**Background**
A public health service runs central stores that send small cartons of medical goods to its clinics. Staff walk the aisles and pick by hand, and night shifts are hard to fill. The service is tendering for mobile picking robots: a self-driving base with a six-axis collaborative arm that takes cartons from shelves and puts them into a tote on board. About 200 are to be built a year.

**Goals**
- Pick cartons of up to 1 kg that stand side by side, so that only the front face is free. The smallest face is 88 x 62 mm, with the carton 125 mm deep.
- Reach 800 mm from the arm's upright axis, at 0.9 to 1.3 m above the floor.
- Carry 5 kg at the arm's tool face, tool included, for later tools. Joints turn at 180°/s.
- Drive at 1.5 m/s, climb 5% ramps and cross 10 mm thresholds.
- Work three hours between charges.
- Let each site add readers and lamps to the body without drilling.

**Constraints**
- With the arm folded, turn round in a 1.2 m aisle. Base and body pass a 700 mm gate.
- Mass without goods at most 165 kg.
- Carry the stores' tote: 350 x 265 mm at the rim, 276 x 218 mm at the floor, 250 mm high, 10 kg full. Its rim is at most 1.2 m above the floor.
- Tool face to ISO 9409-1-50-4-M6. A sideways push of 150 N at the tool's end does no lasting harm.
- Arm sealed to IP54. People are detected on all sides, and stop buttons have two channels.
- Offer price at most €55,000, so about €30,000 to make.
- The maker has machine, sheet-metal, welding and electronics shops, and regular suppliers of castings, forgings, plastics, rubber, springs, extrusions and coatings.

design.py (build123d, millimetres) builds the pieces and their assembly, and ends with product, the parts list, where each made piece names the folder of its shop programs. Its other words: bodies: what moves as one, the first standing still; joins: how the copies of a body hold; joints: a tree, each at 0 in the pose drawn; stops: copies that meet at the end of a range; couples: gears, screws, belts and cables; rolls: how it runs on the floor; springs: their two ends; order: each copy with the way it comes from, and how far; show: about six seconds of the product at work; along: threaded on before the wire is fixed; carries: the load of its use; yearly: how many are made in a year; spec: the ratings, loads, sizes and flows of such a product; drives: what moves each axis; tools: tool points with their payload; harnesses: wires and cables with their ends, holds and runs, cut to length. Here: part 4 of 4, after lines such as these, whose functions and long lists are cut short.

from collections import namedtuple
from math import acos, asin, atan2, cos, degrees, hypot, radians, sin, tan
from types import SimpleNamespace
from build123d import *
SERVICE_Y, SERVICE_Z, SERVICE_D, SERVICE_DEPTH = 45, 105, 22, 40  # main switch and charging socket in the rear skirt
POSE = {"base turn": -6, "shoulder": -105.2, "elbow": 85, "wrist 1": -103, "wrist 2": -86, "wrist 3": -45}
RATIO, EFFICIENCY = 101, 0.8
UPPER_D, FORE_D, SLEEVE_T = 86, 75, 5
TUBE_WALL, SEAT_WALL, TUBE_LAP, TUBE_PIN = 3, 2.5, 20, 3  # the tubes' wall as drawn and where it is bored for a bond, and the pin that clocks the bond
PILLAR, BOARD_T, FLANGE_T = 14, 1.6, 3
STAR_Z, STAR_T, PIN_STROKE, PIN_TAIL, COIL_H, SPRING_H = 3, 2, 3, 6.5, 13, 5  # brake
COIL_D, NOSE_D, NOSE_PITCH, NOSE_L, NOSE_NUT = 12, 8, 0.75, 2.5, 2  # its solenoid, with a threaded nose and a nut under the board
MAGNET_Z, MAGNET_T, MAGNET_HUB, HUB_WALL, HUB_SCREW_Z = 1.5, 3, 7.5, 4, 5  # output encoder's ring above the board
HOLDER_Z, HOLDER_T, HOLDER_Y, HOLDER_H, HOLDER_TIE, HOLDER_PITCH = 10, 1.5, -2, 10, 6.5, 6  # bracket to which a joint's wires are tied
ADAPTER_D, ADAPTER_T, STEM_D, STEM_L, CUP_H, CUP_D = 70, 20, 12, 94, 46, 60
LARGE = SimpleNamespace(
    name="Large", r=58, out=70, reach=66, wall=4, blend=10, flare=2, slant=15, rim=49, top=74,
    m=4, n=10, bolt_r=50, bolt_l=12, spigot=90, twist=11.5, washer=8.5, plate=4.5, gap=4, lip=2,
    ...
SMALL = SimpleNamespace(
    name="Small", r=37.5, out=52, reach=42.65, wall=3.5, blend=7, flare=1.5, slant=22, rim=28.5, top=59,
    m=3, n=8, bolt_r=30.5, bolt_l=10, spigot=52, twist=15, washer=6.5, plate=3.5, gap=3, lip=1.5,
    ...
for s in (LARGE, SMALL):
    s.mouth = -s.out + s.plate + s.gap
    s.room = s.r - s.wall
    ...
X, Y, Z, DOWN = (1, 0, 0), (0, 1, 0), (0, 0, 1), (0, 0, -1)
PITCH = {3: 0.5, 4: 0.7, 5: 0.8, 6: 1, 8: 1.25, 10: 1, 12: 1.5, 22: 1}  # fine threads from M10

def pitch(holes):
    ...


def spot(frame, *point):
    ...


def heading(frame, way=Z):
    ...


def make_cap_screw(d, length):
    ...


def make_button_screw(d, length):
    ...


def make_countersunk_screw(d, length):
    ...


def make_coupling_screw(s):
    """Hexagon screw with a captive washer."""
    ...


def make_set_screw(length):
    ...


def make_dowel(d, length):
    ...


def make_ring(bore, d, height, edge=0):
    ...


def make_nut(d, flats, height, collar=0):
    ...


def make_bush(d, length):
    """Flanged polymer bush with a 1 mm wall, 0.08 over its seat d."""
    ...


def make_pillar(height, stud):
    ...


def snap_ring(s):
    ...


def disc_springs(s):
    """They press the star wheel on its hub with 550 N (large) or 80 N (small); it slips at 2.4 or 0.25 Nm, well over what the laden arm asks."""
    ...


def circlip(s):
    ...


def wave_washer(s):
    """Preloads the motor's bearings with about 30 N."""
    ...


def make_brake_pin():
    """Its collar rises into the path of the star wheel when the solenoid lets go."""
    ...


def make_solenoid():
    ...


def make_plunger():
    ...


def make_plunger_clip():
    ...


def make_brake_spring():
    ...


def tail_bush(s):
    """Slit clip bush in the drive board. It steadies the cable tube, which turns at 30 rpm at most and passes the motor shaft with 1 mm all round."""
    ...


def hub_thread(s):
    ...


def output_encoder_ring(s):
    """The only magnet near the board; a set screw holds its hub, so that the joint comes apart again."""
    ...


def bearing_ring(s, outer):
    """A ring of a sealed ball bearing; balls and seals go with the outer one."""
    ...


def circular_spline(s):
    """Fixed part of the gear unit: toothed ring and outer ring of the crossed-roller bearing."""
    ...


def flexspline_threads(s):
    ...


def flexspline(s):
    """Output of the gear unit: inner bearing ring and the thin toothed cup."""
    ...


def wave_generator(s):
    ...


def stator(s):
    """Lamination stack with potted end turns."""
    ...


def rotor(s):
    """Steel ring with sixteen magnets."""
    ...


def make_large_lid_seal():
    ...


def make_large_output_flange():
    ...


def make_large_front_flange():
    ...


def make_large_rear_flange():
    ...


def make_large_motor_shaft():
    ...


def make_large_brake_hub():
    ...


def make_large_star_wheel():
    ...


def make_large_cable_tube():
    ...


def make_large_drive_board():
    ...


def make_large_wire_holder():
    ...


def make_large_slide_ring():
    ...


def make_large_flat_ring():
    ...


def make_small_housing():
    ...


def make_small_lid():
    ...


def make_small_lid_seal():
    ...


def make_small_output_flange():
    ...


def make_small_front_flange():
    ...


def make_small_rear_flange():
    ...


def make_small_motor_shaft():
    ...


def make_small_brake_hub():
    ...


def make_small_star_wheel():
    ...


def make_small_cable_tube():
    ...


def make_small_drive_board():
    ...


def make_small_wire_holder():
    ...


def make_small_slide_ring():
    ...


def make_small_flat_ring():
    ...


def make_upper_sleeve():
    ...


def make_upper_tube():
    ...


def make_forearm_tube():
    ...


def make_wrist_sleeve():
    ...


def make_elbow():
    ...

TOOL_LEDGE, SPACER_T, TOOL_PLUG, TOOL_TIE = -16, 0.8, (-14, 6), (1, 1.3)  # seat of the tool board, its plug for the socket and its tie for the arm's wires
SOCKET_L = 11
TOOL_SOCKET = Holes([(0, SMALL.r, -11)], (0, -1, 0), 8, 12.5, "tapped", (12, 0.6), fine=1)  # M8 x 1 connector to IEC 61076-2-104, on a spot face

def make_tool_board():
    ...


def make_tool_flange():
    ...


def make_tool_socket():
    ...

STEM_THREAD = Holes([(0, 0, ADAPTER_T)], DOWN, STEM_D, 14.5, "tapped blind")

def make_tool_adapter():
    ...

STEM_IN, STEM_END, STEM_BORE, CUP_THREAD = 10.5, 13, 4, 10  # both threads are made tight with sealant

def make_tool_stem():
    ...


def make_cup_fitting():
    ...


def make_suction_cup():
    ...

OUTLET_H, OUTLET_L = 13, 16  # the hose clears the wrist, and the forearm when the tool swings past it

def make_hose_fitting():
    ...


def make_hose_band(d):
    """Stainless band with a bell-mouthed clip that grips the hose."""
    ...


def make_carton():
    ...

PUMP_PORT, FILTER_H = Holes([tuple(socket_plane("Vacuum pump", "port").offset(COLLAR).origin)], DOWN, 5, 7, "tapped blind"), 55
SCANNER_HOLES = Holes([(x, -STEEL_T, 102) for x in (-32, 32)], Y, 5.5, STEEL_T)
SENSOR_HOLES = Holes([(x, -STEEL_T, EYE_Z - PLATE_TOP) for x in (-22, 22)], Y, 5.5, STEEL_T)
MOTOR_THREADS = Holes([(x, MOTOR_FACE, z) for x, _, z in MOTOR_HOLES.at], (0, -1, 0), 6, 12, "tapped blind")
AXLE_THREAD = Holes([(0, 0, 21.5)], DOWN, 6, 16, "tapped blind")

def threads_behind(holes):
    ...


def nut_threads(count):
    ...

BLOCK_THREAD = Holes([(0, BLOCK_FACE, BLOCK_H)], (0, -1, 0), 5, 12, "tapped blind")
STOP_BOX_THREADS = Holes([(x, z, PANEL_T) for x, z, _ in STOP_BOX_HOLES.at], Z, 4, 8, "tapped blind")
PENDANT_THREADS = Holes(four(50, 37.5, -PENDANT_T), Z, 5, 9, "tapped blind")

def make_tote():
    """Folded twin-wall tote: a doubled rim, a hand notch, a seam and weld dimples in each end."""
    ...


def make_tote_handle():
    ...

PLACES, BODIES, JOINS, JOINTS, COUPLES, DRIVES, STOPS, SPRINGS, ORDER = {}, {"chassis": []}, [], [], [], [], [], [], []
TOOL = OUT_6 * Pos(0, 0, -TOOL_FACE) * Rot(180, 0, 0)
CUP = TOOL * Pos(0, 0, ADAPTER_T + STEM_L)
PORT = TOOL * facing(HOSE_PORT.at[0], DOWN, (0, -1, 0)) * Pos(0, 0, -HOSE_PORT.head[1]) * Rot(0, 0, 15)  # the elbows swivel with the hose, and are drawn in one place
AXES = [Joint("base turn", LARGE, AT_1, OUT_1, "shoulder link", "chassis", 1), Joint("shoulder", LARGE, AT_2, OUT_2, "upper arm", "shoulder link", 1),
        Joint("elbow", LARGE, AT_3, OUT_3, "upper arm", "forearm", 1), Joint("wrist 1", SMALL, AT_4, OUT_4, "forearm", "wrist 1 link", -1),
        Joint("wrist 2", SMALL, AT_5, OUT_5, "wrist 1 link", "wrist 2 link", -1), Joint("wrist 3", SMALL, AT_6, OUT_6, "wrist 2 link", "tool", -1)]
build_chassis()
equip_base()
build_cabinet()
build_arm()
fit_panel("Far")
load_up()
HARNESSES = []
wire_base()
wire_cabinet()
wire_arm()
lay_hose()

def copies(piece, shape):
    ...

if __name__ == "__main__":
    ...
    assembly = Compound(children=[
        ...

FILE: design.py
        *copies("Large lid seal", make_large_lid_seal()),  # Large lid seal
        *copies("Large output flange", make_large_output_flange()),  # Large output flange
        *copies("Large front flange", make_large_front_flange()),  # Large front flange
        *copies("Large rear flange", make_large_rear_flange()),  # Large rear flange
        *copies("Large motor shaft", make_large_motor_shaft()),  # Large motor shaft
        *copies("Large brake hub", make_large_brake_hub()),  # Large brake hub
        *copies("Large star wheel", make_large_star_wheel()),  # Large star wheel
        *copies("Large cable tube", make_large_cable_tube()),  # Large cable tube
        *copies("Large drive board", make_large_drive_board()),  # Large drive board
        *copies("Large wire holder", make_large_wire_holder()),  # Large wire holder
        *copies("Large slide ring", make_large_slide_ring()),  # Large slide ring
        *copies("Large flat ring", make_large_flat_ring()),  # Large flat ring
        *copies("Large stator", stator(LARGE)),  # Large stator
        *copies("Large rotor", rotor(LARGE)),  # Large rotor
        *copies("Large circular spline", circular_spline(LARGE)),  # Large circular spline
        *copies("Large flexspline", flexspline(LARGE)),  # Large flexspline
        *copies("Large wave generator", wave_generator(LARGE)),  # Large wave generator
        *copies("Large bearing inner ring", bearing_ring(LARGE, outer=False)),  # Large bearing inner ring
        *copies("Large bearing outer ring", bearing_ring(LARGE, outer=True)),  # Large bearing outer ring
        *copies("Large tail bush", tail_bush(LARGE)),  # Large tail bush
        *copies("Large wire bush", make_bush(LARGE.wire_bush, LARGE.plate - 0.5)),  # Large wire bush
        *copies("Large wave washer", wave_washer(LARGE)),  # Large wave washer
        *copies("Large disc spring", disc_springs(LARGE)),  # Large disc spring
        *copies("Large circlip", circlip(LARGE)),  # Large circlip

        *copies("Large snap ring", snap_ring(LARGE)),  # Large snap ring
        *copies("Large motor encoder ring", make_ring(LARGE.bearing[0] + 0.06, LARGE.ring, LARGE.ring_z[1] - LARGE.ring_z[0], 0.3)),  # Large motor encoder ring
        *copies("Large output encoder ring", output_encoder_ring(LARGE)),  # Large output encoder ring
        *copies("Large coupling screw", make_coupling_screw(LARGE)),  # Large coupling screw
        *copies("Large gear screw", make_cap_screw(LARGE.gear_m, LARGE.gear_l)),  # Large gear screw
        *copies("Large output screw", make_cap_screw(LARGE.out_m, LARGE.out_l)),  # Large output screw
        *copies("Small housing", make_small_housing()),  # Small housing
        *copies("Small lid", make_small_lid()),  # Small lid
        *copies("Small lid seal", make_small_lid_seal()),  # Small lid seal
        *copies("Small output flange", make_small_output_flange()),  # Small output flange
        *copies("Small front flange", make_small_front_flange()),  # Small front flange
        *copies("Small rear flange", make_small_rear_flange()),  # Small rear flange
        *copies("Small motor shaft", make_small_motor_shaft()),  # Small motor shaft
        *copies("Small brake hub", make_small_brake_hub()),  # Small brake hub
        *copies("Small star wheel", make_small_star_wheel()),  # Small star wheel
        *copies("Small cable tube", make_small_cable_tube()),  # Small cable tube
        *copies("Small drive board", make_small_drive_board()),  # Small drive board
        *copies("Small wire holder", make_small_wire_holder()),  # Small wire holder
        *copies("Small slide ring", make_small_slide_ring()),  # Small slide ring
        *copies("Small flat ring", make_small_flat_ring()),  # Small flat ring
        *copies("Small stator", stator(SMALL)),  # Small stator
        *copies("Small rotor", rotor(SMALL)),  # Small rotor
        *copies("Small circular spline", circular_spline(SMALL)),  # Small circular spline
        *copies("Small flexspline", flexspline(SMALL)),  # Small flexspline
        *copies("Small wave generator", wave_generator(SMALL)),  # Small wave generator
        *copies("Small bearing inner ring", bearing_ring(SMALL, outer=False)),  # Small bearing inner ring
        *copies("Small bearing outer ring", bearing_ring(SMALL, outer=True)),  # Small bearing outer ring
        *copies("Small tail bush", tail_bush(SMALL)),  # Small tail bush
        *copies("Small wire bush", make_bush(SMALL.wire_bush, SMALL.plate - 0.5)),  # Small wire bush
        *copies("Small wave washer", wave_washer(SMALL)),  # Small wave washer
        *copies("Small disc spring", disc_springs(SMALL)),  # Small disc spring
        *copies("Small circlip", circlip(SMALL)),  # Small circlip
        *copies("Small snap ring", snap_ring(SMALL)),  # Small snap ring
        *copies("Small motor encoder ring", make_ring(SMALL.bearing[0] + 0.06, SMALL.ring, SMALL.ring_z[1] - SMALL.ring_z[0], 0.3)),  # Small motor encoder ring
        *copies("Small output encoder ring", output_encoder_ring(SMALL)),  # Small output encoder ring
        *copies("Small coupling screw", make_coupling_screw(SMALL)),  # Small coupling screw
        *copies("Small gear screw", make_cap_screw(SMALL.gear_m, SMALL.gear_l)),  # Small gear screw
        *copies("Small output screw", make_cap_screw(SMALL.out_m, SMALL.out_l)),  # Small output screw
        *copies("Brake pin", make_brake_pin()),  # Brake pin
        *copies("Brake spring", make_brake_spring()),  # Brake spring
        *copies("Solenoid", make_solenoid()),  # Solenoid
        *copies("Solenoid nut", make_nut(NOSE_D, 10, NOSE_NUT)),  # Solenoid nut
        *copies("Plunger", make_plunger()),  # Plunger
        *copies("Plunger clip", make_plunger_clip()),  # Plunger clip
        *copies("Board pillar", make_pillar(PILLAR, 8)),  # Board pillar
        *copies("Holder pillar", make_pillar(HOLDER_Z, 6)),  # Holder pillar
        *copies("Large lid pillar", make_pillar(LARGE.lid_pillar, 6)),  # Large lid pillar
        *copies("Small lid pillar", make_pillar(SMALL.lid_pillar, 6)),  # Small lid pillar
        *copies("Upper tube", make_upper_tube()),  # Upper tube
        *copies("Upper sleeve", make_upper_sleeve()),  # Upper sleeve
        *copies("Forearm tube", make_forearm_tube()),  # Forearm tube
        *copies("Wrist sleeve", make_wrist_sleeve()),  # Wrist sleeve
        *copies("Tool flange", make_tool_flange()),  # Tool flange
        *copies("Elbow", make_elbow()),  # Elbow
        *copies("Tool adapter", make_tool_adapter()),  # Tool adapter
        *copies("Tool stem", make_tool_stem()),  # Tool stem
        *copies("Stem nut", make_nut(STEM_D, 18, 6)),  # Stem nut
        *copies("Tool board", make_tool_board()),  # Tool board
        *copies("Board spacer", make_ring(3.2, 7, SPACER_T)),  # Board spacer
        *copies("Tool socket", make_tool_socket()),  # Tool socket
        *copies("Cup fitting", make_cup_fitting()),  # Cup fitting
        *copies("Suction cup", make_suction_cup()),  # Suction cup
        *copies("Hose fitting", make_hose_fitting()),  # Hose fitting
        *copies("Upper hose band", make_hose_band(UPPER_D)),  # Upper hose band
        *copies("Forearm hose band", make_hose_band(FORE_D)),  # Forearm hose band
        *copies("Motor screw", make_cap_screw(6, 16)),  # Motor screw
        *copies("Bracket screw", make_cap_screw(8, 12)),  # Bracket screw
        *copies("Pivot bolt", make_cap_screw(10, 70)),  # Pivot bolt
        *copies("Guide screw", make_cap_screw(8, 110)),  # Guide screw
        *copies("Caster screw", make_button_screw(8, 12)),  # Caster screw
        *copies("Small bracket screw", make_button_screw(5, 10)),  # Small bracket screw
        *copies("Earth screw", make_button_screw(5, 8)),  # Earth screw
        *copies("Tub screw", make_button_screw(3, 5)),  # Tub screw
        *copies("Unit screw", make_button_screw(4, 8)),  # Unit screw
        *copies("Skirt screw", make_button_screw(4, 12)),  # Skirt screw
        *copies("Board screw", make_button_screw(3, 8)),  # Board screw
        *copies("Cabinet bolt", make_cap_screw(8, 55)),  # Cabinet bolt
        *copies("Floor screw", make_button_screw(8, 16)),  # Floor screw
        *copies("Hanger screw", make_button_screw(8, 12)),  # Hanger screw
        *copies("Gusset screw", make_button_screw(8, 16)),  # Gusset screw
        *copies("Panel screw", make_button_screw(5, 12)),  # Panel screw
        *copies("Deck screw", make_countersunk_screw(8, 20)),  # Deck screw
        *copies("Foot bolt", make_cap_screw(8, 35)),  # Foot bolt
        *copies("Sleeve screw", make_countersunk_screw(4, 12)),  # Sleeve screw
        *copies("Alignment screw", make_set_screw(12)),  # Alignment screw
        *copies("Hub screw", make_set_screw(HUB_WALL)),  # Hub screw
        *copies("Lid screw", make_button_screw(3, 8)),  # Lid screw
        *copies("Earth washer", make_ring(5.3, 10, 1)),  # Earth washer
        *copies("Cabinet washer", make_ring(8.4, 23, 4)),  # Cabinet washer
        *copies("Wheel washer", make_ring(6.6, 22, 2)),  # Wheel washer
        *copies("Foot dowel", make_dowel(8, 16)),  # Foot dowel
        *copies("Tool dowel", make_dowel(6, 12)),  # Tool dowel
        *copies("Tube pin", make_dowel(TUBE_PIN, 2 * TUBE_WALL)),  # Tube pin
        *copies("Tote", make_tote()),  # Tote
        *copies("Tote handle", make_tote_handle()),  # Tote handle
        *copies("Carton", make_carton()),  # Carton
    ])


def made(name, material, finish, **more):
    return name, {"folder": name.lower().replace(" ", "_"), "material": material, "finish": finish, **more}


def bought(name, what, **more):
    return name, {"bought": what, **more}


def threads(holes):
    return [{"male": False, "d": holes.d, "pitch": pitch(holes), "from": p, "to": tuple(Vector(p) + Vector(holes.way) * holes.depth)} for p in holes.at]


def stud(d, z0, z1, male=True, fine=None):
    return {"male": male, "d": d, "pitch": fine or PITCH[d], "from": [0, 0, z0], "to": [0, 0, z1]}


def arm_to(*angles, seconds):
    return {"move": dict(zip(POSE, angles)), "seconds": seconds}


GEARMOTOR = "DC gear motor 24 V 220 W 15:1 with offset shaft, twin encoder and spring-applied brake"
CASTER = "swivel castor 125 x 32 with plate, 100 kg"
TEACH_PENDANT = "teach pendant 12 inch 12 V 10 W with two-channel stop button"
STOP_STATION = "emergency stop station 24 V, two channels, with reset button"
LARGE_MOTOR, SMALL_MOTOR = (f"frameless brushless motor {s.stator} x {s.stator_z[1] - s.stator_z[0]:g}, 48 V, {s.motor_nm} Nm" for s in (LARGE, SMALL))
LARGE_GEAR, SMALL_GEAR = (f"high-torque strain wave reducer size {size}, {RATIO}:1, hollow, with crossed-roller bearing" for size in (25, 14))
SOLENOID = "push solenoid 12 x 13 with M8 x 0.75 nose, 48 V, 4 W to pull in and 1 W to hold"
SUCTION_CUP = "flat suction cup 60 with M10 x 1 fitting"
TOTE = "twin-wall tote 350 x 265 x 250 with rim wire"

product = {
    "name": "Mobile picking robot with six-axis collaborative arm",
    "yearly": 200,
    "pieces": dict([
        made("Chassis plate", "mild steel S235", "black paint"),
        made("Chassis tub", "mild steel S235", "black paint"),
        made("Chassis wall", "mild steel S235", "black paint"),
        made("Load post", "mild steel S235", "black paint"),
        made("Left swing arm", "mild steel S235", "black paint"),
        made("Right swing arm", "mild steel S235", "black paint"),
        made("Pivot boss", "mild steel S235", "black paint"),
        made("Pivot bracket", "mild steel S235", "black paint"),
        made("Scanner bracket", "mild steel S235", "black paint"),
        made("Sensor bracket", "mild steel S235", "black paint"),
        made("Battery strap", "mild steel S235", "black paint"),
        made("Cable bridge", "mild steel S235", "black paint"),
        made("Pivot sleeve", "structural steel S355", "steel"),
        made("Spring guide", "structural steel S355", "zinc steel"),
        made("Wheel spring", "spring steel", "steel"),
        made("Foam pad", "foam", "black foam"),
        made("Battery liner", "foam", "black foam"),
        bought("Pivot bush", "flanged polymer bush 16 x 18 x 12", finish="#d8c98a plastic", material="acetal (POM)"),
        bought("Pivot nut", "ISO7040 M10"),
        bought("Stop washer", "large washer ISO 7093 8.4 x 24 x 2", finish="zinc steel", material="steel"),
        bought("Clinch nut", "CLINCH M4"),
        bought("Main switch", "key switch 22 mm, 24 V 3 A, with leads", finish="chrome", material="brass", grams=55, threads=[stud(SERVICE_D, 0, -14)]),
        bought("Charging socket", "touch-proof charging socket 22 mm, 30 V 16 A, with leads", finish="black plastic", material="PA6", grams=25, threads=[stud(SERVICE_D, 0, -14)]),
        bought("Device nut", "panel nut M22 x 1", finish="black plastic", material="PA6", threads=[stud(SERVICE_D, 0, 5, male=False)]),
        made("Service skirt", "aluminium 5052-H32", "#f1efea paint"),
        made("Side skirt", "aluminium 5052-H32", "#f1efea paint"),
        made("End skirt", "aluminium 5052-H32", "#f1efea paint"),
        made("Shell", "ABS", "#f1efea plastic"),
        made("Wheel hub", "aluminium 6061-T6", "aluminium"),
        made("Tyre", "rubber NR", "black rubber"),
        bought("Gearmotor", GEARMOTOR, finish="dark grey paint", material="steel", grams=3600, threads=threads(MOTOR_THREADS)),
        bought("Drive axle", GEARMOTOR, finish="steel", material="steel", grams=90, threads=threads(AXLE_THREAD)),
        bought("Caster plate", CASTER, finish="zinc steel", material="steel", grams=330),
        bought("Caster fork", CASTER, finish="zinc steel", material="steel", grams=400),
        bought("Caster wheel", CASTER, finish="#2c2d30 plastic", material="PA6", grams=310),
        bought("Battery", "lithium battery 24 V 40 Ah with protection circuit, thermistor, two outlets behind self-resetting electronic fuses of 30 and 40 A, fused charge port and remote switch input", finish="#24324a plastic", material="ABS", grams=10000),
        bought("Motor controller", "two-channel DC motor controller 24 V 2 x 30 A with two-channel safe torque off and inrush limiter", finish="aluminium", material="steel", grams=450),
        bought("Contactor", "two-pole safety contactor 24 V 50 A with mirror contact and coil suppressor", finish="grey plastic", material="ABS", grams=400),
        bought("Safety controller", "safety controller 24 V 5 W, PL e, with speed monitor and two brake outputs", finish="yellow plastic", material="ABS", grams=450),
        bought("Computer", "fanless computer 24 V 35 W with gyro", finish="dark grey paint", material="steel", grams=1100),
        bought("Router", "wireless router 24 V 5 W", finish="white plastic", material="ABS", grams=200),
        bought("Breaker", "two-pole DC circuit breaker 24 V 32 A in housing", finish="light grey plastic", material="ABS", grams=280),
        bought("Inverter", "sine inverter 24 V to 230 V 600 W with output fuse, insulation monitor and earth lead", finish="#2b5fa5 paint", material="steel", grams=3200),
        bought("Vacuum pump", "diaphragm vacuum pump 24 V 15 W with release valve and vacuum switch", finish="dark grey paint", material="steel", grams=800, threads=threads(PUMP_PORT)),
        bought("Arm controller", "robot controller 230 V, 550 W at most, with mains fuse, 48 V 10 A supply, brake chopper with resistor, safety board with joint speed limits, and fan", finish="grey paint", material="steel", grams=15000),
        bought("Vacuum filter", "vacuum filter 30 um, M5 to 6 mm hose", finish="clear", material="PC", grams=15, threads=[stud(5, 0, -5)]),
        bought("Scanner", "safety laser scanner 270 degrees 24 V 6 W", finish="black plastic", material="aluminium", grams=1200, threads=threads(threads_behind(SCANNER_HOLES))),
        bought("Depth camera", "depth camera USB 5 V 2 W", finish="black plastic", material="aluminium", grams=220, threads=threads(threads_behind(SENSOR_HOLES))),
        bought("Ultrasonic sensor", "twin ultrasonic sensor USB 5 V 1 W", finish="black plastic", material="aluminium", grams=160, threads=threads(threads_behind(SENSOR_HOLES))),
        bought("Side light", "addressable LED strip 620 mm in diffuser 24 V 6 W", finish="#6fd0ff plastic", material="PC", grams=120),
        bought("End light", "addressable LED strip 300 mm in diffuser 24 V 3 W", finish="#6fd0ff plastic", material="PC", grams=60),
        bought("Tie mount", "screw-on cable tie mount", finish="black plastic", material="PA6", grams=1),
        made("Power board", "FR4", "green"),
        made("Cabinet post", "aluminium 6063-T6", "aluminium"),
        made("Bottom rail", "aluminium 6063-T6", "aluminium"),
        made("Top rail", "aluminium 6063-T6", "aluminium"),
        made("Cross rail", "aluminium 6063-T6", "aluminium"),
        made("Rail bracket", "aluminium 6063-T6", "aluminium"),
        made("Nest end", "aluminium 6063-T6", "aluminium"),
        made("Nest side", "aluminium 6063-T6", "aluminium"),
        made("Gusset", "aluminium 6061-T6", "#a9a7a2 aluminium"),
        made("Pendant panel", "aluminium 5052-H32", "#cfcac2 paint"),
        made("Rear panel", "aluminium 5052-H32", "#cfcac2 paint"),
        made("Far panel", "aluminium 5052-H32", "#cfcac2 paint"),
        made("Front panel", "aluminium 5052-H32", "#cfcac2 paint"),
        made("Cabinet floor", "aluminium 6061-T6", "aluminium"),
        made("Pendant bracket", "structural steel S355", "black paint"),
        made("Deck", "aluminium 6061-T6", "#141414 paint"),
        bought("Slot nut", "T-slot nut M8 with spring ball, slot 8", finish="blackened steel", material="steel", threads=threads(nut_threads(1))),
        bought("Double slot nut", "double T-slot nut M8 with spring ball, slot 8", finish="blackened steel", material="steel", threads=threads(nut_threads(2))),
        bought("Triple slot nut", "triple T-slot nut M8 with spring ball, slot 8", finish="blackened steel", material="steel", threads=threads(nut_threads(3))),
        bought("Panel block", "panel mounting clip M5, slot 8", finish="black plastic", material="zinc", grams=20, threads=threads(BLOCK_THREAD)),
        bought("Duct grommet", "grommet 50 x 56 x 5", finish="black rubber", material="rubber"),
        bought("Deck grommet", "grommet 34 x 40 x 10", finish="black rubber", material="rubber"),
        bought("Pendant grommet", "grommet 18 x 22 x 2", finish="black rubber", material="rubber"),
        bought("Pendant stud", "low-head shoulder screw M5, shoulder 6 x 3.4", finish="steel", material="stainless steel", threads=[stud(5, 0, -8)]),
        bought("Stop cable gland", "cable gland M12 for 5 mm", finish="black plastic", material="PA6", threads=[stud(12, 0, -8)]),
        bought("Stop gland nut", "gland lock nut M12 x 1.5", finish="black plastic", material="PA6", threads=[stud(12, 0, 5, male=False)]),
        bought("Pendant", TEACH_PENDANT, finish="#bdbdb6 plastic", material="aluminium", grams=1150, threads=threads(PENDANT_THREADS)),
        bought("Screen", TEACH_PENDANT, finish="#ffffff plastic", material="PC", grams=300),
        bought("Pendant stop button", TEACH_PENDANT, finish="#d0302a plastic", material="PA6", grams=35),
        bought("Power button", TEACH_PENDANT, finish="#9fe0b0 plastic", material="PA6", grams=15),
        bought("Pendant gland", TEACH_PENDANT, finish="black plastic", material="PA6", grams=8),
        bought("Stop box", STOP_STATION, finish="black plastic", material="PC", grams=170, threads=threads(STOP_BOX_THREADS)),
        bought("Stop cover", STOP_STATION, finish="#e8cf1e plastic", material="PC", grams=70),
        bought("Stop button", STOP_STATION, finish="#e0372e plastic", material="PA6", grams=35),
        bought("Reset button", STOP_STATION, finish="black plastic", material="PA6", grams=15),
        made("Foot", "aluminium 6061-T6", "aluminium"),
        made("Large housing", "aluminium A356", "#837f76 paint"),
        made("Large lid", "PC-ABS", "#9cc3d8 plastic"),
        made("Large lid seal", "foam", "black foam"),
        made("Large output flange", "aluminium 7075-T6", "aluminium"),
        made("Large front flange", "aluminium 6061-T6", "aluminium"),
        made("Large rear flange", "aluminium 6061-T6", "aluminium"),
        made("Large motor shaft", "steel C45", "steel"),
        made("Large brake hub", "steel C45", "steel"),
        made("Large star wheel", "spring steel", "steel"),
        made("Large cable tube", "aluminium 6061-T6", "aluminium"),
        made("Large drive board", "FR4", "green"),
        made("Large wire holder", "aluminium 5052-H32", "aluminium"),
        made("Large slide ring", "PTFE", "grey plastic", flexible=True),
        made("Large flat ring", "rubber NBR", "black rubber"),
        bought("Large stator", LARGE_MOTOR, finish="copper", material="steel", grams=430),
        bought("Large rotor", LARGE_MOTOR, finish="steel", material="steel", grams=150),
        bought("Large circular spline", LARGE_GEAR, finish="steel", material="steel", grams=800),
        bought("Large flexspline", LARGE_GEAR, finish="steel", material="steel", grams=330, threads=threads(flexspline_threads(LARGE))),
        bought("Large wave generator", LARGE_GEAR, finish="steel", material="steel", grams=160),
        bought("Large bearing inner ring", "BEARING 6805"),
        bought("Large bearing outer ring", "BEARING 6805"),
        bought("Large tail bush", "slit polymer clip bush 16 x 18 for 1.6 sheet", finish="#d8c98a plastic", material="acetal (POM)", flexible=True),
        bought("Large wire bush", "flanged polymer bush 12 x 14 x 4", finish="#d8c98a plastic", material="acetal (POM)"),
        bought("Large wave washer", "wave spring washer 31.4 x 36.4, free height 2.5", finish="blackened steel", material="spring steel", flexible=True),
        bought("Large disc spring", "five nested disc springs 39.6 x 25.5 x 0.5, free height 3.3", finish="blackened steel", material="spring steel"),
        bought("Large circlip", "circlip DIN 471 25 x 1.2", finish="blackened steel", material="spring steel", flexible=True),
        bought("Large snap ring", "snap ring for a bore of 37, 1.5 thick", finish="blackened steel", material="spring steel", flexible=True),
        bought("Large motor encoder ring", "reflective code wheel on aluminium hub 25 x 38", finish="aluminium", material="aluminium", grams=6),
        bought("Large output encoder ring", "absolute encoder magnet ring 16 x 27 on set-screw hub", finish="blackened steel", material="aluminium", grams=10, threads=threads(hub_thread(LARGE))),
        bought("Large coupling screw", "hexagon screw with captive washer M4x12", finish="steel", material="steel", threads=[stud(LARGE.m, 0, -LARGE.bolt_l)]),
        bought("Large gear screw", "ISO4762 M5x25"),
        bought("Large output screw", "ISO4762 M5x12"),
        made("Small housing", "aluminium A356", "#837f76 paint"),
        made("Small lid", "PC-ABS", "#9cc3d8 plastic"),
        made("Small lid seal", "foam", "black foam"),
        made("Small output flange", "aluminium 7075-T6", "aluminium"),
        made("Small front flange", "aluminium 6061-T6", "aluminium"),
        made("Small rear flange", "aluminium 6061-T6", "aluminium"),
        made("Small motor shaft", "steel C45", "steel"),
        made("Small brake hub", "steel C45", "steel"),
        made("Small star wheel", "spring steel", "steel"),
        made("Small cable tube", "aluminium 6061-T6", "aluminium"),
        made("Small drive board", "FR4", "green"),
        made("Small wire holder", "aluminium 5052-H32", "aluminium"),
        made("Small slide ring", "PTFE", "grey plastic", flexible=True),
        made("Small flat ring", "rubber NBR", "black rubber"),
        bought("Small stator", SMALL_MOTOR, finish="copper", material="steel", grams=115),
        bought("Small rotor", SMALL_MOTOR, finish="steel", material="steel", grams=30),
        bought("Small circular spline", SMALL_GEAR, finish="steel", material="steel", grams=230),
        bought("Small flexspline", SMALL_GEAR, finish="steel", material="steel", grams=80, threads=threads(flexspline_threads(SMALL))),
        bought("Small wave generator", SMALL_GEAR, finish="steel", material="steel", grams=35),
        bought("Small bearing inner ring", "BEARING 6803"),
        bought("Small bearing outer ring", "BEARING 6803"),
        bought("Small tail bush", "slit polymer clip bush 10 x 12 for 1.6 sheet", finish="#d8c98a plastic", material="acetal (POM)", flexible=True),
        bought("Small wire bush", "flanged polymer bush 6 x 8 x 3", finish="#d8c98a plastic", material="acetal (POM)"),
        bought("Small wave washer", "wave spring washer 20.4 x 25.4, free height 1.4", finish="blackened steel", material="spring steel", flexible=True),
        bought("Small disc spring", "disc spring 27.7 x 17.3 x 0.4, free height 1", finish="blackened steel", material="spring steel"),
        bought("Small circlip", "circlip DIN 471 17 x 1", finish="blackened steel", material="spring steel", flexible=True),
        bought("Small snap ring", "snap ring for a bore of 26, 1.2 thick", finish="blackened steel", material="spring steel", flexible=True),
        bought("Small motor encoder ring", "reflective code wheel on aluminium hub 17 x 25", finish="aluminium", material="aluminium", grams=4),
        bought("Small output encoder ring", "absolute encoder magnet ring 10 x 21 on set-screw hub", finish="blackened steel", material="aluminium", grams=7, threads=threads(hub_thread(SMALL))),
        bought("Small coupling screw", "hexagon screw with captive washer M3x10", finish="steel", material="steel", threads=[stud(SMALL.m, 0, -SMALL.bolt_l)]),
        bought("Small gear screw", "ISO4762 M4x20"),
        bought("Small output screw", "ISO4762 M3x8"),
        made("Brake pin", "alloy steel 42CrMo4", "steel"),
        made("Brake spring", "spring steel", "steel"),
        bought("Solenoid", SOLENOID, finish="zinc steel", material="steel", grams=9, threads=[stud(NOSE_D, BOARD_T, -NOSE_L, fine=NOSE_PITCH)]),
        bought("Solenoid nut", "panel nut M8 x 0.75", finish="zinc steel", material="brass", threads=[stud(NOSE_D, 0, NOSE_NUT, male=False, fine=NOSE_PITCH)]),
        bought("Plunger", SOLENOID, finish="steel", material="steel", grams=3),
        bought("Plunger clip", "DIN6799 4"),
        bought("Board pillar", "hexagon pillar M3 x 14, male and female", finish="zinc steel", material="steel", threads=[stud(3, 0, -8), stud(3, PILLAR, PILLAR - 7, male=False)]),
        bought("Holder pillar", "hexagon pillar M3 x 10, male and female", finish="zinc steel", material="steel", threads=[stud(3, 0, -6), stud(3, HOLDER_Z, HOLDER_Z - 7, male=False)]),
        bought("Large lid pillar", "hexagon pillar M3 x 12, male and female", finish="zinc steel", material="steel", threads=[stud(3, 0, -6), stud(3, LARGE.lid_pillar, LARGE.lid_pillar - 7, male=False)]),
        bought("Small lid pillar", "hexagon pillar M3 x 8, male and female", finish="zinc steel", material="steel", threads=[stud(3, 0, -6), stud(3, SMALL.lid_pillar, SMALL.lid_pillar - 7, male=False)]),
        made("Upper tube", "aluminium 6061-T6", "aluminium"),
        made("Upper sleeve", "aluminium 6061-T6", "aluminium"),
        made("Forearm tube", "aluminium 6061-T6", "aluminium"),
        made("Wrist sleeve", "aluminium 6061-T6", "aluminium"),
        made("Tool flange", "aluminium 6061-T6", "aluminium"),
        made("Elbow", "aluminium A356", "#837f76 paint"),
        made("Tool adapter", "aluminium 6061-T6", "aluminium", threads=threads(STEM_THREAD)),
        made("Tool stem", "structural steel S355", "nickel", threads=[stud(STEM_D, 8, -STEM_IN)]),
        bought("Stem nut", "ISO4035 M12x1.5"),
        made("Tool board", "FR4", "green"),
        bought("Board spacer", "nylon washer 3.2 x 7 x 0.8", finish="white plastic", material="PA6"),
        bought("Tool socket", "panel socket M8 x 1, 8 pins, 30 V 1.5 A, with leads", finish="steel", material="brass", grams=6, threads=[stud(TOOL_SOCKET.d, 0, -SOCKET_L, fine=TOOL_SOCKET.fine)]),
        bought("Cup fitting", SUCTION_CUP, finish="aluminium", material="aluminium", grams=10, threads=[stud(CUP_THREAD, 0, STEM_END + 2, male=False)]),
        bought("Suction cup", SUCTION_CUP, finish="black rubber", material="rubber NBR", grams=18),
        bought("Hose fitting", "rotary push-in elbow M5 with gasket, for 6 mm hose", finish="steel", material="brass", grams=7, threads=[stud(5, 0, -4)]),
        bought("Upper hose band", "band clamp 86 with hose clip", finish="#6d675e steel", material="stainless steel", grams=28),
        bought("Forearm hose band", "band clamp 75 with hose clip", finish="#6d675e steel", material="stainless steel", grams=25),
        bought("Motor screw", "ISO4762 M6x16"),
        bought("Bracket screw", "ISO4762 M8x12"),
        bought("Pivot bolt", "ISO4762 M10x70"),
        bought("Guide screw", "ISO4762 M8x110"),
        bought("Caster screw", "ISO7380 M8x12"),
        bought("Small bracket screw", "ISO7380 M5x10"),
        bought("Earth screw", "ISO7380 M5x8"),
        bought("Tub screw", "ISO7380 M3x5"),
        bought("Unit screw", "ISO7380 M4x8"),
        bought("Skirt screw", "ISO7380 M4x12"),
        bought("Board screw", "ISO7380 M3x8"),
        bought("Cabinet bolt", "ISO4762 M8x55"),
        bought("Floor screw", "ISO7380 M8x16"),
        bought("Hanger screw", "ISO7380 M8x12"),
        bought("Gusset screw", "ISO7380 M8x16", finish="blackened steel"),
        bought("Panel screw", "ISO7380 M5x12"),
        bought("Deck screw", "ISO10642 M8x20", finish="blackened steel"),
        bought("Foot bolt", "ISO4762 M8x35"),
        bought("Sleeve screw", "ISO10642 M4x12"),
        bought("Alignment screw", "ISO4026 M3x12"),
        bought("Hub screw", "ISO4026 M3x4"),
        bought("Lid screw", "button head sealing screw M3x8 with O-ring under the head", finish="blackened steel", material="steel", threads=[stud(3, 0, -8)]),
        bought("Earth washer", "serrated lock washer DIN 6798 M5", finish="zinc steel", material="steel"),
        bought("Cabinet washer", "heavy washer DIN 6340 8.4 x 23 x 4", finish="blackened steel", material="steel"),
        bought("Wheel washer", "large washer DIN 440 6.6 x 22 x 2", finish="zinc steel", material="steel"),
        bought("Foot dowel", "ISO2338 8x16"),
        bought("Tool dowel", "ISO2338 6x12"),
        bought("Tube pin", "ISO2338 3x6"),
        bought("Tote", TOTE, finish="#0b5fa5 plastic", material="PP", grams=550, prop=True),
        bought("Tote handle", TOTE, finish="steel", material="steel", grams=12, prop=True),
        bought("Carton", "carton of goods", finish="#b5834f card", material="card", grams=150, prop=True),
    ]),
    "bodies": BODIES,
    "joins": JOINS,
    "joints": JOINTS,
    "couples": COUPLES,
    "drives": DRIVES,
    "stops": STOPS,
    "springs": SPRINGS,
    "rolls": {"along": X, "wheels": [["left wheel", "Tyre-1"], ["right wheel", "Tyre-2"], *[[f"caster {k} wheel", f"Caster wheel-{k}"] for k in range(1, 5)]]},
    "tools": [{"on": "Tool flange-1", "at": spot(TOOL, 0, 0, 0), "payload_kg": 5}],
    "carries": [{"on": ["Tote-1"], "newtons": 100}],
    "harnesses": HARNESSES,
    "order": ORDER,
    "show": [
        {"move": {"roll": 400}, "seconds": 1},
        arm_to(-88, 42, -31, 22, -4, 0, seconds=1.3),
        arm_to(-70, 20, -27, 33, 40, 0, seconds=0.6),
        arm_to(-6, 21, -25, 37, -4, 90, seconds=1.1),
        arm_to(-6, 18, 17, -2, -4, 90, seconds=0.8),
        arm_to(-6, 21, -25, 37, -4, 90, seconds=0.6),
        arm_to(0, 0, 0, 0, 0, 0, seconds=0.6),
        {"move": {j.name + " brake": PIN_STROKE for j in AXES}, "seconds": 0.2},
        {"move": {"roll": 0}, "seconds": 1}],
    # The mass is an estimate: base 67 kg, arm 18.4, controller and pendant 16.5, cabinet 40, inverter, pump, tool and tote 6.
    "spec": {"grams": 148000, "volts": 24, "loads": [{"on": "Cup fitting-1", "newtons": 150, "way": heading(TOOL, X)}],
             "flows": [{"of": "air", "bar": 0.6, "in": spot(CUP, 0, 0, 30), "out": spot(PORT, OUTLET_L - 2, 0, OUTLET_H), "bore": 2}]},
}
